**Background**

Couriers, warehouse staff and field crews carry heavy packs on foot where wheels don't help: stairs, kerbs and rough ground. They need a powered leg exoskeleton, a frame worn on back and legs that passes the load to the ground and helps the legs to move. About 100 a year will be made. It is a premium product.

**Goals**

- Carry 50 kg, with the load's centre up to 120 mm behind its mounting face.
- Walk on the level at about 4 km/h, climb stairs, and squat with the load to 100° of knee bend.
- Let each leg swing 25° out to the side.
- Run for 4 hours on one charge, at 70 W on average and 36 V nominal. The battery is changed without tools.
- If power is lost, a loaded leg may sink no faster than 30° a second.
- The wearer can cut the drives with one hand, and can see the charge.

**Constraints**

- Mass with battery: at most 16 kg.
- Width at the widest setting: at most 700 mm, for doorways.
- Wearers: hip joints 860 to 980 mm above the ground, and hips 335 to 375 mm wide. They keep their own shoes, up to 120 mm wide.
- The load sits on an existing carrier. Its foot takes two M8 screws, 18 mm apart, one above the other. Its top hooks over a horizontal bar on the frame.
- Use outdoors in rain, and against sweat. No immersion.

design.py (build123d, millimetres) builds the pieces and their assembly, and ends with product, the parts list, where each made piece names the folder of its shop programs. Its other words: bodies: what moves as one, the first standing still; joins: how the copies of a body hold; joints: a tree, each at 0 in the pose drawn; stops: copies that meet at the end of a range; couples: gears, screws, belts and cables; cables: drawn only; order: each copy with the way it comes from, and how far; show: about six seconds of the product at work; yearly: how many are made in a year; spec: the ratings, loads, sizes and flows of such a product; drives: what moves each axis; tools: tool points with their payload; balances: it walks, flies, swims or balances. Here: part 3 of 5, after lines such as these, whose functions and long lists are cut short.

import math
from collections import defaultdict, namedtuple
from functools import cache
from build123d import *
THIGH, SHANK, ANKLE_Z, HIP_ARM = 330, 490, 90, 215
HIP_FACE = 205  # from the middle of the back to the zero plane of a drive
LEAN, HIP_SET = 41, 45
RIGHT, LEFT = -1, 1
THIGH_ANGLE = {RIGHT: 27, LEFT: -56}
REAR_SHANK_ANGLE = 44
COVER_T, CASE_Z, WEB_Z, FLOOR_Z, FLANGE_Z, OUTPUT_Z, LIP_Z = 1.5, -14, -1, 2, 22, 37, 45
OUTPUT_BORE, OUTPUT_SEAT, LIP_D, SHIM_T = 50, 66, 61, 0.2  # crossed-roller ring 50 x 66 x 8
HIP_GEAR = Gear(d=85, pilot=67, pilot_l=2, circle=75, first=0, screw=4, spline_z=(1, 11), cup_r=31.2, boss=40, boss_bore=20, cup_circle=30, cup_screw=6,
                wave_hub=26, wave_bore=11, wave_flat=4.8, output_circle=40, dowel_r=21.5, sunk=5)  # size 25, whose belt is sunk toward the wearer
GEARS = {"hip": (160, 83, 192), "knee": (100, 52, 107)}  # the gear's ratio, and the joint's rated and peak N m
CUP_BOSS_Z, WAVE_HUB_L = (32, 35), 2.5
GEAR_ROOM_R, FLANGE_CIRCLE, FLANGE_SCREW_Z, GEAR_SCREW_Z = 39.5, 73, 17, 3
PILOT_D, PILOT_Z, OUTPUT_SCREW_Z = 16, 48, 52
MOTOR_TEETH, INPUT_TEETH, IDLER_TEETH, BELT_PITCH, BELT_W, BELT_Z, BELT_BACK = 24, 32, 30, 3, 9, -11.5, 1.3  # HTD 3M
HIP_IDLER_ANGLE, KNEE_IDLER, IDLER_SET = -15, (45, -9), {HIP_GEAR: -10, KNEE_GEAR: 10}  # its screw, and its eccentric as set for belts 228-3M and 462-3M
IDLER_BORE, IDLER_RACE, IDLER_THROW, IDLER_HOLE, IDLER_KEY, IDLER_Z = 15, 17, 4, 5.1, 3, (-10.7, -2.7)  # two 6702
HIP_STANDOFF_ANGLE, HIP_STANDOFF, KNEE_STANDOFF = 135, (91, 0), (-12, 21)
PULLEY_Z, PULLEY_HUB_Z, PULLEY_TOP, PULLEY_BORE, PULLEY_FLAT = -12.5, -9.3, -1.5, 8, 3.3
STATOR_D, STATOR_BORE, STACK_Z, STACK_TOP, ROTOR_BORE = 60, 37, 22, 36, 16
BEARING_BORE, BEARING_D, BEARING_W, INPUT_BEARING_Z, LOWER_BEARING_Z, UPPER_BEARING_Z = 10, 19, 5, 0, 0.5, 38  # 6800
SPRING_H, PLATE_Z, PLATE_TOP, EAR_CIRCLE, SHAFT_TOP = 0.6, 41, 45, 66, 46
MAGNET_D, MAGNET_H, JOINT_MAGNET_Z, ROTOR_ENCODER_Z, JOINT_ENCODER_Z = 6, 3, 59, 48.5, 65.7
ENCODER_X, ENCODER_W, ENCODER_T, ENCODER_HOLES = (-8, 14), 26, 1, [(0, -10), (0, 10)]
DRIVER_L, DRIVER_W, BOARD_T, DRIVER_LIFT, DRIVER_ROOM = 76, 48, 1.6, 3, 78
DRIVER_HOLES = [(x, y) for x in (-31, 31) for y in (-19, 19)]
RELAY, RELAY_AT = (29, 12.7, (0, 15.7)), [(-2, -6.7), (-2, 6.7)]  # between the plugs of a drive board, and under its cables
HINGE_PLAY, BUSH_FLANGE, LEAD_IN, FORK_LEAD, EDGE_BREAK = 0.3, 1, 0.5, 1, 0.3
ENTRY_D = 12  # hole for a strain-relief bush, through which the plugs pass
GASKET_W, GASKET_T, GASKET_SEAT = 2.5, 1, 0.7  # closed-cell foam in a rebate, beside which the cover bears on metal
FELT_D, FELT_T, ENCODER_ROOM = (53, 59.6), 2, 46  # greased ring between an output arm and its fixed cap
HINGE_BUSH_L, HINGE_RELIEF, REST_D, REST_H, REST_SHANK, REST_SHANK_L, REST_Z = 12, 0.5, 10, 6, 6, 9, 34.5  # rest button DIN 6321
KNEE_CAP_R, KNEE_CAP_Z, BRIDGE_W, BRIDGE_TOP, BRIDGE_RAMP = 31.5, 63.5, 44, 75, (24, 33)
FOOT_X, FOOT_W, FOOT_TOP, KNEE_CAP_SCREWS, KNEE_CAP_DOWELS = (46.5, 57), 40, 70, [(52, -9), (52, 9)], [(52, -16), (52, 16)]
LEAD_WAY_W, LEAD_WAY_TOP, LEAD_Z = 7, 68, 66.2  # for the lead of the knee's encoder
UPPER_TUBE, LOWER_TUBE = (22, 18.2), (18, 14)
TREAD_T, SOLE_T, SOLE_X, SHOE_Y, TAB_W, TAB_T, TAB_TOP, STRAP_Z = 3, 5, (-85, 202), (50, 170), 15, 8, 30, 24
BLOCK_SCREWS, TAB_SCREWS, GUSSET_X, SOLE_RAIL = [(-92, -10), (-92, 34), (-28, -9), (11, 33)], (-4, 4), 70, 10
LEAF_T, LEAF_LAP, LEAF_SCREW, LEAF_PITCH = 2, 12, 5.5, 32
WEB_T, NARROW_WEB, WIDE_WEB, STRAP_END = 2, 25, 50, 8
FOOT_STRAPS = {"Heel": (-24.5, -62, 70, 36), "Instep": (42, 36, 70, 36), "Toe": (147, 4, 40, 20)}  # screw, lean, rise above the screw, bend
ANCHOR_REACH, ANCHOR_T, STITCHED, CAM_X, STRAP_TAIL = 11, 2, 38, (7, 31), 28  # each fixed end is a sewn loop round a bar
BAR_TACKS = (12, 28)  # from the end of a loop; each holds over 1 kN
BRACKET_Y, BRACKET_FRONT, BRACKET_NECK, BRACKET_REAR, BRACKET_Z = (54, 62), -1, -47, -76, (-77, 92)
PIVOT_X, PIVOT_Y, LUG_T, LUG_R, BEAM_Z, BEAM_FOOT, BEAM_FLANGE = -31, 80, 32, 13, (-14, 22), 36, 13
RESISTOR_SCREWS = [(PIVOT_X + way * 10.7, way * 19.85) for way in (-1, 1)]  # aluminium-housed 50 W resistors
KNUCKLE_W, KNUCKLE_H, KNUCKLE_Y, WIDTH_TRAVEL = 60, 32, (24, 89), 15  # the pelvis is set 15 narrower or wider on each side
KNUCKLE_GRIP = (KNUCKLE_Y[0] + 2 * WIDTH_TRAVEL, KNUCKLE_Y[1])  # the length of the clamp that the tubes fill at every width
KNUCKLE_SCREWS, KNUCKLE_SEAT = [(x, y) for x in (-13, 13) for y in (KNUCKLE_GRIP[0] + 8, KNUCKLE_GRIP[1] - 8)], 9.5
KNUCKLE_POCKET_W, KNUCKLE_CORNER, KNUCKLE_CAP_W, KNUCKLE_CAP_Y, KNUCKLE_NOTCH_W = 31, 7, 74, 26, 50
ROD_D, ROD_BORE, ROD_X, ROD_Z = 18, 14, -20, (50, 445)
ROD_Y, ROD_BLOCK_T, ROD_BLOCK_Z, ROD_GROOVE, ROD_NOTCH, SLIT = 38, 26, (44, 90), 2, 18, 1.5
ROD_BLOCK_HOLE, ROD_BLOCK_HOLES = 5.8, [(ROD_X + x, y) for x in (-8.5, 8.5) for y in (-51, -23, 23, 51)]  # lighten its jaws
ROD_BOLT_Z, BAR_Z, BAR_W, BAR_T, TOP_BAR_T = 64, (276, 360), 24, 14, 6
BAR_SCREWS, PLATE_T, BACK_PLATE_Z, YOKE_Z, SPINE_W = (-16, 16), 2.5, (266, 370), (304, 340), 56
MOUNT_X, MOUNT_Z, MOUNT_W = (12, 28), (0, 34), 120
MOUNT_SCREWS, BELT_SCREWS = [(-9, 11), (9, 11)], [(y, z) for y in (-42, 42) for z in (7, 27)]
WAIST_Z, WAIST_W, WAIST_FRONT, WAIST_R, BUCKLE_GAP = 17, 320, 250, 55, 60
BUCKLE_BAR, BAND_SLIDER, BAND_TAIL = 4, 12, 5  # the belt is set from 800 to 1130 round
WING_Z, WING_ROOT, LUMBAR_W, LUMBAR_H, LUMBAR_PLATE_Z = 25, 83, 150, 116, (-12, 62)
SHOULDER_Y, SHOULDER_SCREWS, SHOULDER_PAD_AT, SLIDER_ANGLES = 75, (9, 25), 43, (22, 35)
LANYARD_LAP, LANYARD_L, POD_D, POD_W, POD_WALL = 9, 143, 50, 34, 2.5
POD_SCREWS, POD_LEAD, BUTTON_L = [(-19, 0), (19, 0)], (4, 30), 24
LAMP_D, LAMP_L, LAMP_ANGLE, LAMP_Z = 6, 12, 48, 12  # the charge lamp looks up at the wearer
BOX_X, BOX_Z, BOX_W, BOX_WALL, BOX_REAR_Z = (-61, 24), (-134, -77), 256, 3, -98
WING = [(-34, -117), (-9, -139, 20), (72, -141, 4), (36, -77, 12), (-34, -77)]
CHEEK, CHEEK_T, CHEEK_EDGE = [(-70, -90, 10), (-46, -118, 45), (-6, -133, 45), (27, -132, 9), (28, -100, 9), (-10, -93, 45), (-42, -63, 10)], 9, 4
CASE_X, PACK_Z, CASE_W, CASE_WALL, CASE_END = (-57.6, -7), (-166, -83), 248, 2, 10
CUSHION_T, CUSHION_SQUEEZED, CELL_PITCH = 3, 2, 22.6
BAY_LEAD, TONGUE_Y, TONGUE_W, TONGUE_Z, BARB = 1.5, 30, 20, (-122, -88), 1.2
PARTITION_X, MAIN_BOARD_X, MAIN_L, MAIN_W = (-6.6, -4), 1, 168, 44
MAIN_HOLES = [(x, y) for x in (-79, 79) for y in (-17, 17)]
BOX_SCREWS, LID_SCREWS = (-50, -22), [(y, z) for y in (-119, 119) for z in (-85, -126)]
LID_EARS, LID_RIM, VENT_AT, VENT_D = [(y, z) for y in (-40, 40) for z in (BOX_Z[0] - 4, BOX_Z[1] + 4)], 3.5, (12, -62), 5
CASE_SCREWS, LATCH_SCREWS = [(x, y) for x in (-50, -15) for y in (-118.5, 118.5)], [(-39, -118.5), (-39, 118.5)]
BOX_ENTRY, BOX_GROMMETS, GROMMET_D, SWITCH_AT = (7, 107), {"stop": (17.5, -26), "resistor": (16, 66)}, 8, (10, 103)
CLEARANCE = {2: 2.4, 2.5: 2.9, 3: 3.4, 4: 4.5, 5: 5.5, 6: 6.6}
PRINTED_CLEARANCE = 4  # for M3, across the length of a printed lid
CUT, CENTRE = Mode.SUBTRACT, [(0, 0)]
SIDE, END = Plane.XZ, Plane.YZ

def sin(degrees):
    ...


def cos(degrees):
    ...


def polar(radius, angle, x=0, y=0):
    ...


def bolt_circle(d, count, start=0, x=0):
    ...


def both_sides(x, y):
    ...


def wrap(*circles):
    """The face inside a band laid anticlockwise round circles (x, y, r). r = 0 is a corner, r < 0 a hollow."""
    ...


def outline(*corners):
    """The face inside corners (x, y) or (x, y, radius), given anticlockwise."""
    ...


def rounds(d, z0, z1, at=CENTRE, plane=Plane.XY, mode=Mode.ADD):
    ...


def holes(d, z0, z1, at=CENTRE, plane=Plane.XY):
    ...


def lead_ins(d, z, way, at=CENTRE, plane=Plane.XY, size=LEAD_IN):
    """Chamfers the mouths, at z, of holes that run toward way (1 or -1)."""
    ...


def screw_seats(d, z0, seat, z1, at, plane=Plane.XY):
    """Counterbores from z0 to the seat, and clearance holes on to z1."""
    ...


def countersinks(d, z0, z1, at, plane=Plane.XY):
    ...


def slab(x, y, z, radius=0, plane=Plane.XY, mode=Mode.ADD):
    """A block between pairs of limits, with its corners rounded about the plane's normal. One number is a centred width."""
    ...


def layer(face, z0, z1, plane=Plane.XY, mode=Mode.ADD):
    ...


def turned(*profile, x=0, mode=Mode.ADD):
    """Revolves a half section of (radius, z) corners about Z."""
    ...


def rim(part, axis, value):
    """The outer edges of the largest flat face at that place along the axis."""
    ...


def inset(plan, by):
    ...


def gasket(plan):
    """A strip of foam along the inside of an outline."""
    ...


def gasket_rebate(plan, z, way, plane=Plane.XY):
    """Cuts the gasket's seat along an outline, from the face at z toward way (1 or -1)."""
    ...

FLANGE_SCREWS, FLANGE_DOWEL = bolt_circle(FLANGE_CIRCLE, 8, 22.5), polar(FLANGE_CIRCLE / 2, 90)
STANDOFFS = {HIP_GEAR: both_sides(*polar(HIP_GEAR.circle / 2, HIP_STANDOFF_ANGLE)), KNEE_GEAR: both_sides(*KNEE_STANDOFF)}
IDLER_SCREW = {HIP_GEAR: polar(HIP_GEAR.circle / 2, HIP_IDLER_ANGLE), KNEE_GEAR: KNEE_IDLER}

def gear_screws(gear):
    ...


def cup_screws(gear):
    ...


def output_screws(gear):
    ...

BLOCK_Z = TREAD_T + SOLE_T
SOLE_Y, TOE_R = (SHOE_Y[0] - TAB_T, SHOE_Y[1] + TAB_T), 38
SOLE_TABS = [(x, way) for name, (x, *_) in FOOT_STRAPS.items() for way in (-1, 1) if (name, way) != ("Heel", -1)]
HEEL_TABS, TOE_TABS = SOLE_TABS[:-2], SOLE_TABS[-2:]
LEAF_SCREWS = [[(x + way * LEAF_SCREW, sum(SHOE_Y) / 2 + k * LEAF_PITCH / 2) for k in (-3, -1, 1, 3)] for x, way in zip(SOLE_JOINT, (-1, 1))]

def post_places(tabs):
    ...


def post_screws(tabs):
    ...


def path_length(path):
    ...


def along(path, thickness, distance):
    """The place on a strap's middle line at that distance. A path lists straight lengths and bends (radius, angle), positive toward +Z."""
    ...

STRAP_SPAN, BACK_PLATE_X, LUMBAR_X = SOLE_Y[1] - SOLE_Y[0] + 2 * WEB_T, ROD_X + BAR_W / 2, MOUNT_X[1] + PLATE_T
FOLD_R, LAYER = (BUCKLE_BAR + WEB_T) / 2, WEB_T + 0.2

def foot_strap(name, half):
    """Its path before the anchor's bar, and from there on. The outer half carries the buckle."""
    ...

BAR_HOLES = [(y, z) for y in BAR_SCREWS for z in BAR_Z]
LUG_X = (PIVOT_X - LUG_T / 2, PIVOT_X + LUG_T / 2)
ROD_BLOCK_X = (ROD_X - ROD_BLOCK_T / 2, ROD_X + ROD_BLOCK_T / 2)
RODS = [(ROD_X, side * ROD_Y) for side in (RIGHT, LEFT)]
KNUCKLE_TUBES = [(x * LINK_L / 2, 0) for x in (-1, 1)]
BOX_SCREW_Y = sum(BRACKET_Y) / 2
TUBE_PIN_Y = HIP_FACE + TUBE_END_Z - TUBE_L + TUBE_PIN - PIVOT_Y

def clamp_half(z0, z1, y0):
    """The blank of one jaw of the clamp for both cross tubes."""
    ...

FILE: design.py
@cache
def make_knuckle_cap():
    """Its screws take 4.5 N m, and all press on the tubes at every width. A pin in each tube runs in a slot, which ends the width setting and keeps the leg in."""
    jaw = clamp_half(0.5, KNUCKLE_H / 2, KNUCKLE_CAP_Y)
    with BuildPart() as cap:
        add(jaw)
        slab(KNUCKLE_CAP_W, KNUCKLE_Y, KNUCKLE_H, mode=Mode.INTERSECT)
        slab(KNUCKLE_NOTCH_W, (0, KNUCKLE_GRIP[0]), KNUCKLE_H, KNUCKLE_CORNER, mode=CUT)
        screw_seats(6, KNUCKLE_H / 2, KNUCKLE_SEAT, 0, KNUCKLE_SCREWS)
        with BuildSketch():
            with Locations(*[(x, TUBE_PIN_Y) for x, _ in KNUCKLE_TUBES]):
                SlotCenterToCenter(2 * WIDTH_TRAVEL, 4.5, rotation=90)
        extrude(amount=KNUCKLE_H, mode=CUT)
    return cap.part


@cache
def make_rod_block():
    (low, high), end, notch = ROD_BLOCK_Z, BRACKET_Y[0] + ROD_GROOVE, ROD_NOTCH
    with BuildPart() as block:
        with BuildSketch(END.offset(ROD_BLOCK_X[0])):
            add(outline((-end, low), (end, low), (end, high), (notch, high), (notch, low + 8), (-notch, low + 8), (-notch, high), (-end, high)))
        extrude(amount=ROD_BLOCK_T)
        holes(ROD_D + 0.03, ROD_Z[0], high, RODS)
        lead_ins(ROD_D + 0.03, high, -1, RODS)
        holes(8, low, ROD_Z[0], RODS)
        holes(ROD_BLOCK_HOLE, low, high, ROD_BLOCK_HOLES)
        for side in (RIGHT, LEFT):
            slab(ROD_BLOCK_X, (side * ROD_Y - SLIT / 2, side * ROD_Y + SLIT / 2), (ROD_Z[0] + 2, high), mode=CUT)
            holes(CLEARANCE[6], side * end, side * ROD_Y, [(ROD_X, ROD_BOLT_Z)], SIDE)
            holes(6, side * ROD_Y, side * notch, [(ROD_X, ROD_BOLT_Z)], SIDE)
    return block.part


@cache
def make_rod_bar():
    rods, screws = [(0, y) for _, y in RODS], [(y, 0) for y in BAR_SCREWS]
    with BuildPart() as bar:
        with BuildSketch():
            SlotCenterToCenter(2 * ROD_Y, BAR_W, rotation=90)
            Rectangle(4.5, 2 * ROD_Y, mode=CUT)
        extrude(amount=BAR_T / 2, both=True)
        holes(ROD_D + 0.05, -BAR_T / 2, BAR_T / 2, rods)
        for way in (1, -1):
            lead_ins(ROD_D + 0.05, -way * BAR_T / 2, way, rods)
        holes(CLEARANCE[5], 0, BAR_W / 2, screws, END)
        holes(5, 0, -BAR_W / 2, screws, END)
    return bar.part


@cache
def make_top_bar():
    rods = [(0, y) for _, y in RODS]
    with BuildPart() as bar:
        with BuildSketch():
            SlotCenterToCenter(2 * ROD_Y, BAR_W - 2, rotation=90)
        extrude(amount=TOP_BAR_T)
        chamfer(rim(bar, Axis.Z, TOP_BAR_T), 1)
        rounds(ROD_BORE - 0.2, -12, 0, rods)
        chamfer(bar.edges().group_by(Axis.Z)[0], LEAD_IN)
    return bar.part


SHOULDER_HOLES = [(side * SHOULDER_Y, YOKE_Z[0] + distance) for side in (RIGHT, LEFT) for distance in SHOULDER_SCREWS]


@cache
def make_back_plate():
    (low, top), (under, over), wide, narrow = BACK_PLATE_Z, YOKE_Z, SHOULDER_Y + NARROW_WEB / 2 + 1, SPINE_W / 2
    with BuildPart() as plate:
        with BuildSketch():
            half = [(narrow, low, 8), (narrow, under - 4, 15), (wide, under, 4), (wide, over, 4), (narrow, over + 4, 15), (narrow, top, 8)]
            add(outline(*half, *[(-y, *rest) for y, *rest in half[::-1]]))
            with Locations((0, sum(BAR_Z) / 2)):
                RectangleRounded(24, 56, 10, mode=CUT)
        extrude(amount=PLATE_T)
        holes(CLEARANCE[5], 0, PLATE_T, BAR_HOLES)
        holes(CLEARANCE[4], 0, PLATE_T, SHOULDER_HOLES)
    return plate.part


@cache
def make_lumbar_mount():
    (rear, front), end, stem, web = MOUNT_X, MOUNT_W / 2, 16, MOUNT_X[1] - 5
    with BuildPart() as mount:
        with BuildSketch(Plane.XY.offset(MOUNT_Z[0])):
            half = [(front, end, 2), (rear, end, 2), (rear, end - 6, 2), (web, end - 6, 6.5), (web, stem, 6.5), (LUG_X[1], stem)]
            add(outline(*half, *[(x, -y, *rest) for x, y, *rest in half[::-1]]))
        extrude(amount=MOUNT_Z[1] - MOUNT_Z[0])
        slab((LUG_X[1], web - 6), 2 * stem + 2, (BEAM_Z[1], MOUNT_Z[1]), mode=CUT)
        screw_seats(5, front, LUG_X[1] + 10, LUG_X[1], MOUNT_SCREWS, END)
        holes(4, rear, front, BELT_SCREWS, END)
    return mount.part


@cache
def make_lumbar_plate():
    with BuildPart() as plate:
        slab(MOUNT_W, LUMBAR_PLATE_Z, (0, PLATE_T), 14)
        slab(60, (MOUNT_Z[0], LUMBAR_PLATE_Z[1] - 12), (0, PLATE_T), 10, mode=CUT)
        holes(CLEARANCE[4], 0, PLATE_T, BELT_SCREWS)
    return plate.part


POD_LUG, POD_EYE = 4, POD_D / 2 + 12
LAMP_SEAT = Plane((*polar(POD_D / 2, LAMP_ANGLE), LAMP_Z), (0, 0, 1), (*polar(1, LAMP_ANGLE), 0))


@cache
def make_stop_pod():
    """Z along its axis, from the button's face; the lug for the lanyard points to +Y."""
    depth = POD_W - POD_WALL
    with BuildPart() as pod:
        rounds(POD_D, 0, depth)
        fillet(rim(pod, Axis.Z, 0), 3)
        slab((POD_D / 2 - 2, POD_EYE + 9), (3, depth - 0.5), (-POD_LUG, 0), 3, END)
        holes(POD_D - 2 * POD_WALL, POD_WALL, depth)
        rounds(10, POD_WALL, depth, POD_SCREWS)
        holes(4, depth, depth - 9, POD_SCREWS)
        holes(16.2, 0, POD_WALL)  # 16 mm panel hole
        holes(LAMP_D + 0.2, 0, -2 * POD_WALL, plane=LAMP_SEAT)
        holes(CLEARANCE[4], -POD_LUG, 0, [(POD_EYE, POD_W / 2)], END)
        holes(3, -POD_D / 2, -POD_D / 4, [POD_LEAD], SIDE)  # the lead is laid into this notch, and the lid grips it
        slab((POD_LEAD[0] - 1.5, POD_LEAD[0] + 1.5), (POD_D / 4, POD_D / 2), (POD_LEAD[1], depth), mode=CUT)
    return pod.part


@cache
def make_pod_lid():
    with BuildPart() as lid:
        rounds(POD_D, POD_W - POD_WALL, POD_W)
        chamfer(rim(lid, Axis.Z, POD_W), 1.5)
        holes(CLEARANCE[3], 0, POD_W, POD_SCREWS)
    return lid.part

# ---------------------------------------------------------------- rear box and battery

CASE_MID, BOX_MID, ROOF_Z = sum(CASE_X) / 2, sum(BOX_Z) / 2, BOX_Z[1] - BOX_WALL
MAIN_SCREWS = [(y, BOX_MID + z) for y, z in MAIN_HOLES]
BOX_ENTRIES, BARB_Z = both_sides(*BOX_ENTRY), TONGUE_Z[0] + 6


def barb(play):
    """Section of a tongue's barb: a ramp of 30 degrees for the way in, and one of 60 for the way out."""
    wall, tip = BOX_X[0] + BOX_WALL, BOX_X[0] + BOX_WALL + BARB + play
    return outline((wall, BARB_Z - BARB * math.sqrt(3) - play), (tip, BARB_Z - play), (tip, BARB_Z + 1 + play), (wall, BARB_Z + 1 + BARB / math.sqrt(3) + play))


@cache
def make_rear_box():
    (rear, front), (bottom, top), inner, wall = BOX_X, BOX_Z, BOX_W / 2 - BOX_WALL, BOX_X[0] + BOX_WALL
    with BuildPart() as box:
        with BuildSketch(SIDE):  # behind the partition it rises with the cheek, and leaves the battery bare
            add(outline((rear, BOX_REAR_Z), (CASE_MID - 15, BOX_REAR_Z), (PARTITION_X[0], bottom + 10), (PARTITION_X[0], bottom), (front, bottom), (front, top), (rear, top, 5)))
        extrude(amount=BOX_W / 2, both=True)
        for side in (RIGHT, LEFT):
            layer(outline(*WING), side * inner, side * (BOX_W / 2 + 0.5), SIDE)
            layer(outline(*CHEEK), side * (BOX_W / 2), side * (BOX_W / 2 + CHEEK_T), SIDE)
            fillet(rim(box, Axis.Y, -side * (BOX_W / 2 + CHEEK_T)), CHEEK_EDGE)
        slab((CASE_MID - 9, front), 28, (top, top + 15), 4)  # hood over the battery socket
        slab((wall, PARTITION_X[0]), 2 * inner, (bottom, ROOF_Z), mode=CUT)
        slab((PARTITION_X[1], front - BOX_WALL), 2 * inner, (bottom + BOX_WALL, ROOF_Z), mode=CUT)
        slab((PARTITION_X[1], front), 2 * (inner - LID_RIM), (bottom + BOX_WALL, ROOF_Z), mode=CUT)
        with BuildSketch() as hollows:  # of the cheeks, either side of the partition
            add(inset(outline(*CHEEK), CHEEK_EDGE))
            with Locations(((wall + front - BOX_WALL) / 2, BOX_MID)):
                Rectangle(front - BOX_WALL - wall, top - bottom - 2 * BOX_WALL, mode=Mode.INTERSECT)
            with Locations((sum(PARTITION_X) / 2, BOX_MID)):
                Rectangle(PARTITION_X[1] - PARTITION_X[0], top - bottom, mode=CUT)
        for side in (RIGHT, LEFT):
            layer(hollows.sketch, side * inner, side * (BOX_W / 2 + CHEEK_T - POD_WALL), SIDE, CUT)
        slab((CASE_MID - 6.1, front - BOX_WALL), 20.2, (top, top + 12.5), mode=CUT)
        slab((CASE_MID - 6.1, CASE_MID + 6.1), 20.2, (ROOF_Z, top), mode=CUT)
        slab((PARTITION_X[1], front - BOX_WALL), 20.2, (ROOF_Z, top), mode=CUT)
        rounds(8, PARTITION_X[1], MAIN_BOARD_X, MAIN_SCREWS, END)
        holes(4, MAIN_BOARD_X, MAIN_BOARD_X - 5.5, MAIN_SCREWS, END)
        for y, z in LID_SCREWS:
            slab((front - 10, front), (y - 6, y + 6), (z - 5, z + 5))
        rounds(9, front - 10, front, LID_EARS, END)
        holes(4, front, front - 7, LID_SCREWS + LID_EARS, END)
        holes(VENT_D, bottom, bottom + BOX_WALL, [VENT_AT])  # lets the sounder be heard, and the box breathe
        countersinks(4, ROOF_Z, top, [(x, side * BOX_SCREW_Y) for x in BOX_SCREWS for side in (RIGHT, LEFT)])
        holes(CLEARANCE[5], ROOF_Z, top, LATCH_SCREWS)
        holes(ENTRY_D, ROOF_Z, top, BOX_ENTRIES)
        holes(GROMMET_D, ROOF_Z, top, BOX_GROMMETS.values())
        for x, z, way in ((wall, BOX_REAR_Z, -1), (PARTITION_X[0], bottom, 1)):  # lead-ins of the battery's bay
            layer(outline(*[(x, z), (x + way * BAY_LEAD, z), (x, z + BAY_LEAD)][::way]), -inner, inner, SIDE, CUT)
        for y in (-TONGUE_Y, TONGUE_Y):  # two tongues click into the battery, and hold it while its screws are out
            slab((rear, wall), (y - TONGUE_W / 2 - 1, y + TONGUE_W / 2 + 1), TONGUE_Z, mode=CUT)
            (tip, root), flanks = TONGUE_Z, (-y - TONGUE_W / 2, -y + TONGUE_W / 2)
            layer(outline((rear, tip), (wall - BAY_LEAD, tip), (wall, tip + BAY_LEAD), (wall, root), (rear, root)), *flanks, SIDE)
            layer(barb(0), *flanks, SIDE)
        slab((SWITCH_AT[0] - 6.45, SWITCH_AT[0] + 6.45), (SWITCH_AT[1] - 9.6, SWITCH_AT[1] + 9.6), (bottom, bottom + BOX_WALL), mode=CUT)
    return box.part


def rear_lid_outline():
    half, (bottom, top) = BOX_W / 2 - BOX_WALL - 0.4, BOX_Z
    return outline((-half, bottom, 3), (half, bottom, 3), (half, top, 3), (-half, top, 3))


@cache
def make_rear_lid():
    face, outside = BOX_X[1], BOX_X[1] + POD_WALL
    with BuildPart() as lid:
        layer(rear_lid_outline(), face, outside, END)
        gasket_rebate(rear_lid_outline(), face, 1, END)
        rounds(9, face + GASKET_SEAT, outside, LID_EARS, END)
        rounds(7.6, face, outside, LID_EARS, END)
        for y, z in LID_SCREWS[-2:]:  # ribs keep the gasket pressed between the screws
            slab((face - 4, face), 2 * y - 16, (z - 1, z + 1))
        holes(PRINTED_CLEARANCE, face, outside, LID_SCREWS + LID_EARS, END)
    return lid.part


@cache
def make_rear_lid_gasket():
    return gasket(rear_lid_outline())


CELL_ROOM = (CASE_X[0] + CASE_WALL, CASE_X[1] - CASE_WALL), CASE_W - 2 * CASE_END, (PACK_Z[0] + CASE_WALL, PACK_Z[1])


@cache
def make_battery_case():
    with BuildPart() as case:
        slab(CASE_X, CASE_W, PACK_Z, 3)
        fillet(rim(case, Axis.Z, PACK_Z[0]), 2)
        slab(*CELL_ROOM, 1, mode=CUT)
        holes(4, PACK_Z[1], PACK_Z[1] - 9, CASE_SCREWS)
        holes(5, PACK_Z[1], PACK_Z[1] - 9, LATCH_SCREWS)
        for x in ((CELL_ROOM[0][0], CASE_MID - 1), (CASE_MID + 1, CELL_ROOM[0][1])):  # the ends are hollow under their inserts, but for a rib
            slab(x, CASE_W - 2 * CASE_WALL, (CELL_ROOM[2][0], PACK_Z[1] - 11), 1, mode=CUT)
        for y in (-TONGUE_Y, TONGUE_Y):
            layer(barb(0.1), y - TONGUE_W / 2 - 1.5, y + TONGUE_W / 2 + 1.5, SIDE, CUT)
    return case.part


@cache
def make_cell_cushion():
    (rear, front), width, _ = CELL_ROOM
    with BuildPart() as cushion:
        slab((rear + 1, front - 1), width - 2, (0, CUSHION_T), 3)
    return cushion.part


@cache
def make_battery_lid():
    with BuildPart() as lid:
        slab(CASE_X, CASE_W, (PACK_Z[1], ROOF_Z), 3)
        chamfer(rim(lid, Axis.Z, ROOF_Z), 1.5)
        slab((CASE_MID - 4.3, CASE_MID + 4.3), 16.6, (PACK_Z[1], ROOF_Z), mode=CUT)
        for y in (-TONGUE_Y, TONGUE_Y):  # the barbs pass here, and ride up on the case
            slab((CASE_X[0], CASE_X[0] + BARB), (y - TONGUE_W / 2 - 1.5, y + TONGUE_W / 2 + 1.5), (PACK_Z[1], ROOF_Z), mode=CUT)
        countersinks(3, ROOF_Z, PACK_Z[1], CASE_SCREWS)
        holes(PRINTED_CLEARANCE, ROOF_Z, PACK_Z[1], CASE_SCREWS)
        holes(CLEARANCE[4], ROOF_Z, PACK_Z[1], LATCH_SCREWS)
    return lid.part


# ---------------------------------------------------------------- bought parts


def revolved(*profile):
    with BuildPart() as part:
        turned(*profile)
    return part.part


def sleeve(bore, outside, z0, z1):
    return revolved((bore / 2, z0), (outside / 2, z0), (outside / 2, z1), (bore / 2, z1))


def socket_screw(key, *profile):
    top = profile[-1][1]
    with BuildPart() as screw:
        turned(*profile)
        with BuildSketch(Plane.XY.offset(top)):
            RegularPolygon(key / 2, 6, major_radius=False)
        extrude(amount=-0.55 * key, mode=CUT)
    return screw.part


def cap_screw(d, length):
    head, key = {2: (3.8, 1.5), 2.5: (4.5, 2), 3: (5.5, 2.5), 4: (7, 3), 5: (8.5, 4), 6: (10, 5)}[d]
    return socket_screw(key, (0, -length), (d / 2, -length), (d / 2, 0), (head / 2, 0), (head / 2, d), (0, d))


def button_screw(d, length):
    head, height, key = {3: (5.7, 1.65, 2), 4: (7.6, 2.2, 2.5), 5: (9.5, 2.75, 3), 6: (10.5, 3.3, 4)}[d]
    return socket_screw(key, (0, -length), (d / 2, -length), (d / 2, 0), (head / 2, 0), (head / 2, 0.3 * height), (0.65 * key, height), (0, height))


def sunk_screw(d, length):
    return socket_screw({3: 2, 4: 2.5, 6: 4}[d], (0, -length), (d / 2, -length), (d / 2, -0.62 * d), (1.12 * d, 0), (0, 0))


# ISO 7379: shoulder, thread, its length, head, its height, key. The thread of the smallest is cut short, to end flush.
SHOULDER_SCREWS_ISO = {8: (20, 6, 9, 13, 5.5, 4), 10: (50, 8, 13, 16, 7, 5), 12: (60, 10, 16, 18, 9, 6)}


def shoulder_screw(d):
    length, thread, run, head, height, key = SHOULDER_SCREWS_ISO[d]
    r = d / 2 - 0.015
    return socket_screw(key, (0, -length - run), (thread / 2, -length - run), (thread / 2, -length), (r, -length), (r, 0), (head / 2, 0), (head / 2, height), (0, height))


def flanged_bush(d, flange, length):
    return revolved((d / 2 + 0.02, -length), (d / 2 + 1.025, -length), (d / 2 + 1.025, 0), (flange / 2, 0), (flange / 2, BUSH_FLANGE), (d / 2 + 0.02, BUSH_FLANGE))


def set_screw(d, length):
    key, point = {5: (2.5, 3.5), 8: (4, 5.5)}[d]
    return socket_screw(key, (0, -length), (point / 2, -length), (d / 2, (d - point) / 2 - length), (d / 2, 0), (0, 0))


def make_rest_button():
    shank, end = REST_SHANK / 2, -REST_H - REST_SHANK_L
    return revolved((0, end), (shank - 0.4, end), (shank, end + 0.8), (shank, -REST_H), (REST_D / 2, -REST_H), (REST_D / 2, -0.5), (REST_D / 2 - 0.5, 0), (0, 0))


def pin(d, length):
    return revolved((0, 0), (0.4 * d, 0), (d / 2, 0.1 * d), (d / 2, length - 0.1 * d), (0.4 * d, length), (0, length))


def make_vent_membrane():
    with BuildPart() as membrane:
        rounds(12, 0, 0.3)
    return membrane.part


def nut(d, flats, height):
    with BuildPart() as part:
        with BuildSketch():
            RegularPolygon(flats / 2, 6, major_radius=False)
            Circle(d / 2, mode=CUT)
        extrude(amount=height)
    return part.part


RACE_R, RACE_Z = 29, (OUTPUT_Z + LIP_Z) / 2


def make_output_bearing_inner():
    return revolved((OUTPUT_BORE / 2, OUTPUT_Z), (RACE_R - 0.8, OUTPUT_Z), (RACE_R - 0.8, RACE_Z - 2.5), (RACE_R + 1.7, RACE_Z), (RACE_R - 0.8, RACE_Z + 2.5),
                    (RACE_R - 0.8, LIP_Z), (OUTPUT_BORE / 2, LIP_Z))


def make_output_bearing_outer():
    return revolved((RACE_R - 0.75, OUTPUT_Z), (OUTPUT_SEAT / 2, OUTPUT_Z), (OUTPUT_SEAT / 2, LIP_Z), (RACE_R - 0.75, LIP_Z), (RACE_R - 0.75, RACE_Z + 2.5),
                    (RACE_R + 1.75, RACE_Z), (RACE_R - 0.75, RACE_Z - 2.5))


def inner_ring(bore, outside):
    race = (bore + outside) / 4 - 0.8
    return revolved((bore / 2, 0), (race, 0), (race, 1.7), (race - 0.4, BEARING_W / 2), (race, BEARING_W - 1.7), (race, BEARING_W), (bore / 2, BEARING_W))


def outer_ring(bore, outside):
    race = (bore + outside) / 4 - 0.55
    return revolved((race, 0), (outside / 2, 0), (outside / 2, BEARING_W), (race, BEARING_W), (race, BEARING_W - 1.3), (race - 0.6, BEARING_W / 2), (race, 1.3))


def circular_spline(gear):
    """The teeth of this bought set, two more here than on the flexspline, are left off."""
    (low, high), pilot, outer, cup = gear.spline_z, gear.pilot / 2 - 0.01, gear.d / 2 - 0.01, gear.cup_r
    with BuildPart() as spline:
        turned((cup + 0.5, low - gear.pilot_l), (pilot, low - gear.pilot_l), (pilot, low), (outer, low), (outer, high), (cup + 0.05, high), (cup + 0.05, low), (cup + 0.5, low))
        holes(gear.screw + 0.5, low, high, gear_screws(gear))
    return spline.part


def flexspline(gear):
    (floor, face), wall, mouth, r, boss, bore = CUP_BOSS_Z, 0.5, gear.spline_z[0], gear.cup_r, gear.boss / 2, gear.boss_bore / 2
    with BuildPart() as cup:
        turned((r - wall, mouth), (r, mouth), (r, floor + wall), (boss, floor + wall), (boss, face), (bore, face), (bore, floor), (r - wall, floor))
        holes(CLEARANCE[gear.cup_screw], floor, face, cup_screws(gear))
    return cup.part


def d_bore(d, flat):
    with BuildSketch() as bore:
        Circle(d / 2)
        with Locations((flat + 5.02, 0)):
            Rectangle(10, 10, mode=CUT)
    return bore.sketch


def wave_generator(gear):
    """Its cam and flexible bearing are drawn round and as one piece."""
    low, high = gear.spline_z
    with BuildPart() as cam:
        rounds(2 * gear.cup_r - 1.1, low + 0.3, high)
        rounds(gear.wave_hub, low, high + WAVE_HUB_L)
        layer(d_bore(gear.wave_bore, gear.wave_flat), low, high + WAVE_HUB_L, mode=CUT)
    return cam.part


def make_stator():
    with BuildPart() as stator:
        turned((STATOR_BORE / 2, STACK_Z), (STATOR_D / 2 - 0.02, STACK_Z), (STATOR_D / 2 - 0.02, STACK_TOP), (STATOR_BORE / 2, STACK_TOP))
        with BuildSketch(Plane.XY.offset(STACK_Z - 3)):  # twelve coils
            with PolarLocations(23.5, 12):
                Rectangle(7.5, 9)
        extrude(amount=STACK_TOP - STACK_Z + 6)
    return stator.part


def make_rotor():
    with BuildPart() as rotor:
        with BuildSketch(Plane.XY.offset(STACK_Z)):  # fourteen poles
            Circle(STATOR_BORE / 2 - 0.5)
            Circle(ROTOR_BORE / 2, mode=CUT)
            with PolarLocations(STATOR_BORE / 2 - 0.5, 14):
                Rectangle(4, 1, mode=CUT)
        extrude(amount=STACK_TOP - STACK_Z)
    return rotor.part


def tip_radius(teeth):
    return teeth * BELT_PITCH / (2 * math.pi) - 0.38


def pulley_teeth(teeth):
    with BuildSketch() as section:
        Circle(tip_radius(teeth))
        with PolarLocations(tip_radius(teeth) - 0.3, teeth):
            Circle(0.95, mode=CUT)
    layer(section.sketch, BELT_Z - 0.3, BELT_Z + BELT_W + 0.3)


def pulley(teeth, flanged):
    tip, hub = tip_radius(teeth), 7
    with BuildPart() as wheel:
        pulley_teeth(teeth)
        rounds(2 * tip + 5 if flanged else 2 * hub, BELT_Z + BELT_W + 0.3, PULLEY_TOP)
        if flanged:
            rounds(2 * tip + 5, PULLEY_Z, BELT_Z - 0.3)
        holes(2 * hub if flanged else 2 * tip - 7, PULLEY_Z, PULLEY_HUB_Z)
        layer(d_bore(PULLEY_BORE, PULLEY_FLAT), PULLEY_Z, PULLEY_TOP, mode=CUT)
    return wheel.part


def idler_centre(gear):
    return polar(IDLER_THROW, IDLER_SET[gear], *IDLER_SCREW[gear])


def toothed_belt(gear, centres):
    """The back of the belt, lying on the tips of the pulleys; its teeth are left off."""
    wheels = [(0, 0, INPUT_TEETH), (*idler_centre(gear), IDLER_TEETH), (centres, 0, MOTOR_TEETH)]
    with BuildPart() as belt:
        for back, mode in ((BELT_BACK, Mode.ADD), (0, CUT)):
            layer(wrap(*[(x, y, tip_radius(teeth) + back) for x, y, teeth in wheels]), BELT_Z, BELT_Z + BELT_W, mode=mode)
    return belt.part


def idler_races(play):
    """Half section of the outside of both inner rings, with a groove for each row of balls."""
    (low, high), r = IDLER_Z, IDLER_RACE / 2 + play
    return [(r, low), *[(r - depth, row + z) for row in (low + 2, high - 2) for depth, z in ((0, -1), (0.3 + play * 0.8, 0), (0, 1))], (r, high)]


def make_idler():
    """It runs inside the belt, at 6240 rpm at most. Pulley, outer rings and balls as one piece."""
    with BuildPart() as idler:
        pulley_teeth(IDLER_TEETH)
        turned((0, PULLEY_Z), (10.5, PULLEY_Z), (10.5, IDLER_Z[0] + 0.2), (IDLER_RACE / 2 + 0.25, IDLER_Z[0] + 0.2), *idler_races(0.25)[1:], (10, IDLER_Z[1]), (10, WEB_Z), (0, WEB_Z), mode=CUT)
    return idler.part


def make_idler_rings():
    return revolved((IDLER_BORE / 2, IDLER_Z[0]), *idler_races(0), (IDLER_BORE / 2, IDLER_Z[1]))


def make_standoff():
    with BuildPart() as standoff:
        add(nut(3, 4.5, WEB_Z - CASE_Z))
        rounds(3, -4, WEB_Z - CASE_Z - 7)
    return standoff.part


def block(x, y, z):
    with BuildPart() as part:
        slab(x, y, z)
    return part.part


def cross_drilled_tube(size, length, hole=0, at=0):
    with BuildPart() as tube:
        add(sleeve(size[1], size[0], 0, length))
        if hole:
            holes(hole, -size[0], size[0], [(0, at)], SIDE)
    return tube.part


ELBOW_L, ELBOW_AXIS, ELBOW_TAIL, RESISTOR_H, RESISTOR_FOOT = 6, 8, 18, 15, 2


def make_elbow_bush():
    """Its halves close round the cable, which leaves along +X, and are squeezed into their hole. Drawn as one piece."""
    with BuildPart() as bush:
        turned((0, -ELBOW_L), (ENTRY_D / 2 - 0.5, -ELBOW_L), (ENTRY_D / 2 + 0.04, 1.5 - ELBOW_L), (ENTRY_D / 2 + 0.04, 0), (7.5, 0), (7.5, 2), (5.5, 2), (5.5, ELBOW_AXIS + 5.5, 3),
               (0, ELBOW_AXIS + 5.5))
        rounds(9.6, 0, ELBOW_TAIL, [(0, ELBOW_AXIS)], END)
    return bush.part


def make_brake_resistor():
    """One hangs under the crossmember, which takes its heat, and one stands on it."""
    with BuildPart() as resistor:
        slab((PIVOT_X - 7.5, PIVOT_X + 7.5), 50, (0, RESISTOR_H), 1)
        for x, y in RESISTOR_SCREWS:
            slab((PIVOT_X, x + math.copysign(3.8, y)), (y - 5.15, y + 5.15), (0, RESISTOR_FOOT))
        holes(3.2, 0, RESISTOR_FOOT, RESISTOR_SCREWS)
    return resistor.part


def strap_bar(x, z):
    rounds(BUCKLE_BAR - 0.04, -NARROW_WEB / 2 - 1, NARROW_WEB / 2 + 1, [(x, z)], SIDE)


def bar_tack(width):
    """Its stitches pass through all layers; only what shows on the upper one is drawn."""
    with BuildPart() as tack:
        slab(2.5, width - 3, (0, 0.5), 1)
    return tack.part


def make_strap_anchor():
    """It lies on its post, with X along the strap from its screw."""
    half, top = NARROW_WEB / 2 + 3, WEB_T + BUCKLE_BAR
    with BuildPart() as anchor:
        layer(wrap((0, 0, 6), (2, -half + 0.5, 0.5), (5.5, -half, 0), (5.5, half, 0), (2, half - 0.5, 0.5)), 0, ANCHOR_T)
        for way in (1, -1):
            layer(outline((2.5, 0), (ANCHOR_REACH + 3, 0, 2), (ANCHOR_REACH + 3, top + 1, 3), (ANCHOR_REACH - 3, top + 1, 2), (2.5, ANCHOR_T)), way * (half - 2.5), way * half, SIDE)
        strap_bar(ANCHOR_REACH, top - BUCKLE_BAR / 2)
        holes(4.3, 0, ANCHOR_T)
    return anchor.part


def cam_buckle(height):
    """X runs on from the outer strap, past the bar that it is sewn round, Z away from the shoe. The inner strap passes under the cam. Body and cam as one piece."""
    half, base, bed = NARROW_WEB / 2 + 3.5, -FOLD_R - BUCKLE_BAR / 2 - 1, LAYER - WEB_T / 2
    with BuildPart() as buckle:
        layer(outline((-half, base, 1), (half, base, 1), (half, height, height / 3), (-half, height, height / 3)), *CAM_X, END)
        for way in (1, -1):
            slab((-4, CAM_X[0] + 3), (base, bed + WEB_T), (way * (half - 3), way * half), 2, SIDE)
        slab(CAM_X, NARROW_WEB + 1, (bed, bed + WEB_T - 0.2), mode=CUT)
        slab(CAM_X, NARROW_WEB + 1, (base, -2), mode=CUT)
        strap_bar(0, -FOLD_R)
    return buckle.part


def side_release_buckle(width):
    """Z toward the wearer; each end of the webbing doubles back round a bar. Both halves as one piece."""
    with BuildPart() as buckle:
        slab(BUCKLE_GAP + 16, width + 10, (-7, WEB_T + 1), 5)
        for side in (RIGHT, LEFT):
            slab((side * (BUCKLE_GAP / 2 - 6), side * BUCKLE_GAP), width + 1, (-7, WEB_T + 1), mode=CUT)
            rounds(BUCKLE_BAR - 0.04, -width / 2 - 1, width / 2 + 1, [(side * BUCKLE_GAP / 2, -BUCKLE_BAR / 2)], SIDE)
            slab((-18, 2), (side * (width / 2 - 2), side * width), (-7, WEB_T + 1), 3, mode=CUT)
    return buckle.part


def strap_slider(width, spacing):
    """Its bars squeeze two layers of webbing, so far apart. Where they lie on each other the middle bar is left off."""
    with BuildPart() as slider:
        slab(width + 7, spacing + WEB_T + 4, 14, 2, END)
        slab(width, spacing + WEB_T - 0.2, 14, plane=END, mode=CUT)
        if spacing > LAYER:
            slab(width, spacing - WEB_T, 6, plane=END)
    return slider.part


def make_stop_button():
    """Body and latching knob as one piece."""
    return revolved((0, -BUTTON_L), (7, -BUTTON_L), (7, -10), (8, -10), (8, 0), (10, 0), (10, 4), (6, 4), (6, 8), (12, 8), (12, 14, 4), (0, 15))


def make_charge_lamp():
    return revolved((0, -LAMP_L), (LAMP_D / 2, -LAMP_L), (LAMP_D / 2, 0), (LAMP_D / 2 + 1, 0), (LAMP_D / 2 + 1, 1), (2, 1), (2, 3, 1.8), (0, 3))


def make_lead_potting():
    """Poured round the lead, in its way through the knee cap."""
    with BuildPart() as potting:
        slab((ENCODER_ROOM / 2, FOOT_X[1]), LEAD_WAY_W, (KNEE_CAP_Z + 0.85 * FELT_T - 1, LEAD_WAY_TOP))
        holes(2.7, 0, FOOT_X[1], [(0, LEAD_Z)], END)
    return potting.part


def make_power_switch():
    """Body and rocker as one piece."""
    with BuildPart() as switch:
        slab(21, 15, (0, 2))
        slab(19, 12.7, (-11, 0))
        slab(7.8, 4.8, (-17.1, -11))
        layer(outline((-8.3, 2), (8.3, 2), (8.3, 5), (-8.3, 3)), -5, 5, SIDE)
    return switch.part


def grommet(wall):
    """It is slit, and closes round a lead whose plug has passed its hole."""
    neck, lip = GROMMET_D / 2, GROMMET_D / 2 + 1.5
    return revolved((1.6, -wall - 2), (neck - 0.5, -wall - 2), (neck + 0.6, -wall), (neck, -wall), (neck, 0), (lip, 0), (lip, 1.5), (1.6, 1.5))


CLIP_H, TIE_T, LEAD_CLIPS, LEAD_Y = 3, 0.8, (60, 130), 20


def make_cable_clip():
    with BuildPart() as clip:
        slab(12, 12, (0, CLIP_H + 2.5), 2)
        holes(2.8, -6, 6, [(0, CLIP_H)], END)
    return clip.part


def cable_tie(tube):
    """Round a tube along Z and the load cell's lead, which lies on it toward -X."""
    with BuildPart() as tie:
        for grown, mode in ((TIE_T, Mode.ADD), (0, CUT)):
            layer(wrap((0, 0, tube / 2 + grown), (-tube / 2 - 1.4, 0, 1.5 + grown)), -1.8, 1.8, mode=mode)
    return tie.part


def make_cell_pack():
    """Two rows of ten 21700 cells between two holders, under the protection board and its plug."""
    floor, top = CELL_ROOM[2][0] + CUSHION_SQUEEZED, PACK_Z[1]
    holder = (CASE_MID - CELL_PITCH - 0.3, CASE_MID + CELL_PITCH + 0.3), 10 * CELL_PITCH + 0.6
    with BuildPart() as pack:
        with BuildSketch(Plane.XY.offset(floor + 1)):
            with Locations((CASE_MID, 0)), GridLocations(CELL_PITCH, CELL_PITCH, 2, 10):
                Circle(10.8)
        extrude(amount=71)
        for z in (floor, floor + 64):
            slab(*holder, (z, z + 9), 3)
        slab((CASE_MID - 20, CASE_MID + 20), 200, (floor + 73, top), 4)
        slab((CASE_MID - 4, CASE_MID + 4), 16, (top, ROOF_Z + 7))
        chamfer(rim(pack, Axis.Z, ROOF_Z + 7), 1.5)
    return pack.part


def make_battery_socket():
    with BuildPart() as socket:
        slab((CASE_MID - 6, CASE_MID + 6), 20, (ROOF_Z, ROOF_Z + 15.5))
        slab((CASE_MID - 4.05, CASE_MID + 4.05), 16.1, (ROOF_Z, ROOF_Z + 7), mode=CUT)
    return socket.part


def make_battery_screw():
    return revolved((0, -12), (2, -12), (2, 0), (8, 0), (8, 3.5), (0, 3.5))


# ---------------------------------------------------------------- where everything sits, and in what order

SHANK_ANGLE = {RIGHT: REAR_SHANK_ANGLE}
HIP_Z = ANKLE_Z + SHANK * cos(SHANK_ANGLE[RIGHT]) + THIGH * cos(THIGH_ANGLE[RIGHT])
SHANK_ANGLE[LEFT] = math.degrees(math.acos((HIP_Z - ANKLE_Z - THIGH * cos(THIGH_ANGLE[LEFT])) / SHANK))
BACK = Pos(HIP_ARM * sin(LEAN - HIP_SET), 0, HIP_Z + HIP_ARM * cos(LEAN - HIP_SET)) * Rot(0, LEAN, 0)
HERE, FLIP = Location(), Rot(180, 0, 0)
UP, DOWN, AHEAD, BEHIND = (0, 0, 1), (0, 0, -1), (1, 0, 0), (-1, 0, 0)
COPIES, BODIES = defaultdict(list), defaultdict(list)
TIES, THIGH_ELBOW = ((135, UPPER_TUBE[0]), (215, UPPER_TUBE[0]), (415, LOWER_TUBE[0])), 20  # the elbow on the thigh points so far ahead of the hip
JOINS, JOINTS, STOPS, COUPLES, DRIVES, CABLES = [], [], [], [], [], []


def spots(at, z, plane=Plane.XY, flip=False):
    return [plane.location * Pos(x, y, z) * (FLIP if flip else HERE) for x, y in at]


class Link:
    """A frame on one body. What is put on it is listed as copies, joins and steps of a sub-assembly."""

    def __init__(self, body, frame, steps):
        self.body, self.frame, self.steps = body, frame, steps

    def moved(self, place=HERE, body=None, aside=False):
        return Link(body or self.body, self.frame * place, [] if aside else self.steps)

    def point(self, *xyz):
        return [round(v, 4) for v in (self.frame * Pos(*xyz)).position]

    def way(self, *xyz):
        return [round(v, 6) for v in ((self.frame * Pos(*xyz)).position - self.frame.position).normalized()]

    def heading(self, at, way):
        return [[self.body, self.point(*at), self.way(*way)]]

    def run(self, *corners, widest=40):
        """A cable's way on this body, with its corners rounded as widely as the straights between them allow."""
        corners = [Vector(corner) for corner in corners]
        legs = [b - a for a, b in zip(corners, corners[1:])]
        turns = [0, *[math.tan(math.radians(a.get_angle(b)) / 2) for a, b in zip(legs, legs[1:])], 0]
        points = self.heading(corners[0], legs[0])
        for k in range(1, len(legs)):
            radius = min(widest, *[0.97 * legs[j].length / (turns[j] + turns[j + 1]) for j in (k - 1, k)])
            for leg, way in ((legs[k - 1], -1), (legs[k], 1)):
                points += self.heading(corners[k] + leg.normalized() * way * radius * turns[k], leg)
        return points + self.heading(corners[-1], legs[-1])

    def add(self, piece, place=HERE, body=None):
        COPIES[piece].append(self.frame * place)
        name = f"{piece}-{len(COPIES[piece])}"
        BODIES[body or self.body].append(name)
        return name

    def step(self, names, way, travel=120):
        self.steps.append({"put": names, "in_place": way} if isinstance(way, str) else {"put": names, "from": self.way(*way), "travel": travel})

    def put(self, piece, place=HERE, way=UP, travel=120, **joins):
        name = self.add(piece, place)
        self.step([name], way, travel)
        JOINS.extend([name, other, how] for how, others in joins.items() for other in ([others] if isinstance(others, str) else others))
        return name

    def drive_in(self, piece, places, travel=60, **joins):
        """Screws, pins and bushes, each along its own axis."""
        return [self.moved(place).put(piece, travel=travel, **joins) for place in places]

    def melt_in(self, piece, places, host):
        self.drive_in(piece, places, press=host)  # knurled inserts, set with heat

    def fit(self, group, other, way, travel=200):
        self.steps.append({"group": group, "steps": other.steps})
        self.step([f"@{group}"], way, travel)

    def hinge(self, name, moves, at, axis, **more):
        JOINTS.append({"name": name, "type": "hinge", "on": self.body, "moves": moves, "at": self.point(*at), "axis": self.way(*axis), **more})

    def free_hinge(self, name, moves, at, axis, limits, meeting, meeting_at_end=None):
        self.hinge(name, moves, at, axis, range=list(limits), holds_by="hand", lifted=True)
        STOPS.extend({"joint": name, "at": limit, "between": pair} for limit, pair in zip(limits, (meeting, meeting_at_end or meeting)))


def leg_frame(x, z, angle, side):
    return Plane((x, side * HIP_FACE, z), (sin(angle), 0, cos(angle)), (0, side, 0)).location


def fit_bearing(turning, fixed, size, z, way):
    """A ball bearing, put in with the steps of the turning link. Gives its inner ring."""
    rings = [turning.add(f"Bearing {size} inner ring", Pos(0, 0, z)), fixed.add(f"Bearing {size} outer ring", Pos(0, 0, z))]
    turning.step(rings, way)
    return rings[0]


def fit_drive(case, housing, joint, output, gear, motor, driver, floor, axis, limits, speed, belt_piece, pads):
    """Bearing, gear, motor, belt and drive board in a housing."""
    wave, spindle, roller, toward_motor = f"{joint} input", f"{joint} rotor", f"{joint} idler", Rot(0, 0, 180 * (motor < driver))
    (ratio, rated, peak), at_hip, sunk = GEARS[joint.split()[1]], gear == HIP_GEAR, Pos(0, 0, -gear.sunk)
    variant, belt_case = ", hip" * at_hip, case.moved(sunk)
    outer, inner = case.add("Output bearing outer ring"), case.add("Output bearing inner ring", body=output.body)
    case.step([outer, inner], DOWN)
    case.put("Outer ring shim", way=DOWN)
    output.put("Inner ring shim", way=DOWN)
    if at_hip:
        case.put("Bearing sleeve", way=DOWN)
    bench = output.moved(aside=True)
    flange = bench.put(f"Output flange{variant}")
    bench.put("Dowel 4x10", Pos(gear.dowel_r, 0, LIP_Z - 5), press=flange)
    fit_bearing(bench.moved(body=wave), bench, 686, CUP_BOSS_Z[0], DOWN)
    cup = bench.put(f"Flexspline{variant}", way=DOWN)
    bench.drive_in(f"Screw M{gear.cup_screw}x12, thread lock", spots(cup_screws(gear), CUP_BOSS_Z[0], flip=True))
    output.fit(f"{joint} output", bench, DOWN)
    if not at_hip:
        case.put("Dowel 3x8", Pos(*FLANGE_DOWEL, FLANGE_Z - 4), DOWN, press=housing)
        case.put("Gear seat", way=DOWN)
        case.drive_in("Screw M3x12, thread lock", spots(FLANGE_SCREWS, FLANGE_SCREW_Z, flip=True))
    case.put(f"Circular spline{variant}", way=DOWN)
    bench = case.moved(body=wave, aside=True)
    shaft = bench.put(f"Input shaft{variant}")
    cam = bench.put(f"Wave generator{variant}", glue=shaft)
    JOINS.append([fit_bearing(bench, case, 6800, INPUT_BEARING_Z - gear.sunk, DOWN), shaft, "press"])
    case.fit(wave, bench, DOWN)
    belt_case.put(f"Gear plate{variant}", way=DOWN)
    belt_case.drive_in("Screw M4x20, thread lock" if at_hip else "Screw M3x16, thread lock", spots(gear_screws(gear), GEAR_SCREW_Z, flip=True))
    case.drive_in("Stop pad", pads, glue=housing)

    seat = case.moved(Pos(motor, 0) * toward_motor)
    stator = seat.put("Motor stator", glue=housing)
    turning = seat.moved(body=spindle, aside=True)
    shaft = turning.put(f"Rotor shaft{variant}")
    rotor = turning.put("Motor rotor", way=DOWN, glue=shaft)
    turning.put("Encoder magnet", Pos(0, 0, SHAFT_TOP - MAGNET_H), glue=shaft)
    for z, way in ((LOWER_BEARING_Z - gear.sunk, DOWN), (UPPER_BEARING_Z, UP)):
        JOINS.append([fit_bearing(turning, seat, 6800, z, way), shaft, "press"])
    seat.fit(spindle, turning, UP)
    seat.put("Wave spring", Pos(0, 0, UPPER_BEARING_Z + BEARING_W))
    seat.put("Motor plate")
    seat.drive_in("Screw M2.5x10, thread lock", spots(bolt_circle(EAR_CIRCLE, 4, 45), PLATE_TOP))
    seat.put("Encoder board", Pos(0, 0, ROTOR_ENCODER_Z + ENCODER_T) * Rot(0, 180, 0))
    seat.drive_in("Screw M2x4, thread lock", spots(ENCODER_HOLES, ROTOR_ENCODER_Z + ENCODER_T))

    belt_case.drive_in("Cover standoff", spots(STANDOFFS[gear] + [HIP_STANDOFF] * at_hip, WEB_Z, flip=True))
    pulleys = []
    for piece, wheel in (("Input pulley", case.moved(sunk, wave)), ("Motor pulley", seat.moved(sunk, spindle))):
        pulleys.append(wheel.put(piece, way=DOWN))
        wheel.put("Pulley washer", Pos(0, 0, PULLEY_HUB_Z - 0.8), DOWN)
        wheel.drive_in("Button screw M3x6, thread lock", spots(CENTRE, PULLEY_HUB_Z - 0.8, flip=True))
    belt = belt_case.put(belt_piece, way="wound")  # an endless belt, slipped on slack before the idler
    bench = belt_case.moved(Pos(*idler_centre(gear)) * Rot(0, 0, IDLER_SET[gear]), aside=True)
    eccentric, rings, idler = bench.put("Idler eccentric"), bench.add("Belt idler inner rings"), bench.add("Belt idler", body=roller)
    bench.step([rings, idler], DOWN)
    JOINS.append([rings, eccentric, "glue"])
    case.fit(roller, bench, DOWN)
    belt_case.drive_in("Button screw M5x16, thread lock", spots([IDLER_SCREW[gear]], IDLER_Z[0], flip=True))

    board = case.moved(Pos(driver, 0, floor + DRIVER_LIFT) * toward_motor)
    board.put("Thermal pad", Pos(10, 0, -DRIVER_LIFT), glue=housing)
    bench = board.moved(aside=True)
    bench.drive_in("Short relay", spots(RELAY_AT, BOARD_T), glue=bench.put("Drive board"))  # soldered on
    board.fit(f"{joint} board", bench, UP, 120)
    board.drive_in("Button screw M3x6, thread lock", spots(DRIVER_HOLES, BOARD_T))

    case.hinge(joint, output.body, (0, 0, OUTPUT_Z), axis, range=list(limits))  # just beyond each limit the arm meets a pad, and then metal
    belt_case.hinge(wave, wave, (0, 0, BELT_Z), axis)
    belt_case.hinge(roller, roller, (*idler_centre(gear), sum(IDLER_Z) / 2), axis)
    case.hinge(spindle, spindle, (motor, 0, STACK_Z), axis)
    COUPLES.append({"follows": wave, "drive": joint, "ratio": -ratio, "between": [cam, cup], "unit": True})
    COUPLES.append({"follows": spindle, "drive": wave, "between": pulleys[::-1], "belt": belt})
    COUPLES.append({"follows": roller, "drive": wave, "between": [idler, pulleys[0]], "belt": belt})
    DRIVES.append({"joint": joint, "by": [stator, rotor], "rated": rated, "peak": peak, "speed": speed})  # the motor through belt and gear at 75%, up to what the gear bears


def fit_arm(output, piece, gear):
    arm = output.put(piece)
    output.drive_in("Screw M5x16, thread lock", spots(output_screws(gear), OUTPUT_SCREW_Z))
    output.put("Encoder magnet", Pos(0, 0, JOINT_MAGNET_Z), glue=arm)
    return arm


def fit_joint_encoder(cap, host, arm_top):
    cap.put("Felt ring", Pos(0, 0, arm_top - 0.15 * FELT_T), DOWN, glue=host)
    cap.put("Encoder board", Pos(0, 0, JOINT_ENCODER_Z) * FLIP, DOWN)
    cap.drive_in("Screw M2x4, thread lock", spots(ENCODER_HOLES, JOINT_ENCODER_Z - ENCODER_T, flip=True))

def fit_bushes(link, piece, eye, at, faces, plane):
    link.drive_in(piece, spots([at], faces[1], plane) + spots([at], faces[0], plane, flip=True), press=eye)


def fit_strap_screw(link, place, length, grip=None):
    """A screw and washer through webbing, into a thread or, behind grip, a lock nut."""
    link = link.moved(place)
    link.put("Washer M4", travel=20)
    link.put(f"Button screw M4x{length}" + ", thread lock" * (not grip), Pos(0, 0, 0.8), travel=25)
    if grip:
        link.put("Lock nut M4", Pos(0, 0, -grip) * FLIP, DOWN, 20)


def sew_loops(link, strap, path):
    """Closes each loop at an end of a strap's path, from the side that lies open."""
    folds = [step[1] for step in path if isinstance(step, tuple) and abs(step[1]) > 180]
    for fold, distances in zip(folds, (BAR_TACKS, [path_length(path) - distance for distance in BAR_TACKS])):
        for distance in distances:
            link.put("Bar tack", along(path, WEB_T, distance) * (FLIP if fold > 0 else HERE) * Pos(0, 0, WEB_T / 2), "threaded", sew=strap)


def fit_cushion(link, piece, host):
    bench = link.moved(aside=True)
    cover = bench.put(f"{piece} cover", way="threaded", glue=bench.put(piece))
    link.fit(cover.lower(), bench, UP, 40)
    JOINS.append([cover, host, "glue"])


def fit_pad(link, piece, strap):
    """The sleeve is bonded to its foam, so that this cannot creep, and is closed and sewn under the strap. Gives the sleeve."""
    bench = link.moved(aside=True)
    cover = bench.put(f"{piece} cover", way="threaded", glue=bench.put(piece))
    link.fit(cover.lower(), bench, (0, 1, 0), 120)
    JOINS.append([cover, strap, "sew"])
    return cover


def tack(link, strap, path, distances, piece="Bar tack"):
    """Bar tacks through a strap and the pad under it."""
    for distance in distances:
        link.put(piece, along(path, WEB_T, distance) * FLIP * Pos(0, 0, WEB_T / 2), "threaded", sew=strap)


def fit_pin(link, d, at, plane):
    """A shoulder screw across a fork, and its lock nut."""
    length, thread = SHOULDER_SCREWS_ISO[d][:2]
    link.drive_in(f"Shoulder screw {d}x{length}", spots([at], -length / 2, plane, flip=True), 120)
    link.drive_in(f"Lock nut M{thread}", spots([at], length / 2, plane), 30)


def fit_foot(foot, side, hand):
    plate = foot.put(f"{hand} sole plate")
    block_copy = foot.put(f"{hand} heel block")
    foot.drive_in("Button screw M4x12, thread lock", spots([(x, -side * y) for x, y in BLOCK_SCREWS], TREAD_T, flip=True))
    toe, across = foot.moved(aside=True), Pos(0, -sum(SOLE_Y)) if side == LEFT else HERE
    toe_plate = toe.put("Toe plate", across)
    for bench, tabs in ((foot, HEEL_TABS), (toe, TOE_TABS)):
        bench.drive_in("Strap post", spots([(x, -side * y) for x, y in post_places(tabs)], 0))
        bench.drive_in("Sunk screw M3x10, thread lock", spots([(x, -side * y) for x, y in post_screws(tabs)], TREAD_T, flip=True))
    foot.put("Tread", Pos(0, 0, TREAD_T) * FLIP if side == LEFT else HERE, DOWN, glue=plate)
    toe.put("Toe tread", across, DOWN, glue=toe_plate)
    toe.put("Toe leaf", across)
    rear, front = [spots([(x, -side * y) for x, y in row], BLOCK_Z + LEAF_T) for row in LEAF_SCREWS]
    toe.drive_in("Sunk screw M3x6, thread lock", front)
    foot.fit(f"{hand.lower()} toe", toe, UP, 60)
    foot.drive_in("Sunk screw M3x6, thread lock", rear)
    for name, (x, lean, *_) in FOOT_STRAPS.items():
        frame = Plane((x, -side * (SOLE_Y[0] - WEB_T), STRAP_Z), (sin(lean), 0, cos(lean)), (0, -side, 0)).location
        for half, way, place in (("outer", -1, HERE), ("inner", 1, Pos(0, 0, STRAP_SPAN) * FLIP)):
            (loop, path), strap = foot_strap(name, half), foot.moved(frame * place)
            face, laid = Pos(0, 0, WEB_T) * FLIP if (x, way) in SOLE_TABS else HERE, Pos(ANCHOR_REACH, 0, WEB_T / 2) * along(loop, WEB_T, path_length(loop)).inverse()
            if half == "outer":  # sewn up beforehand, with a bar in each loop
                bench = strap.moved(aside=True)
                anchor = bench.put("Strap anchor", face)
                buckle = bench.put("Instep buckle" if name == "Instep" else "Cam buckle", Pos(ANCHOR_REACH, 0) * along(path, WEB_T, path_length(path[:3])) * FLIP)
                sew_loops(bench.moved(laid), bench.put(f"{name} strap, {half}", laid, "threaded", tie=[anchor, buckle]), loop + path)
                strap.fit(f"{hand.lower()} {name.lower()} strap", bench, AHEAD)
            else:
                anchor = strap.put("Strap anchor", face, DOWN)
                sew_loops(strap.moved(laid), strap.put(f"{name} strap, {half}", laid, "threaded", tie=anchor, clamp=buckle), loop + path)
            fit_strap_screw(strap, face * Pos(0, 0, ANCHOR_T), 10 if (x, way) in SOLE_TABS else 8)
    return block_copy
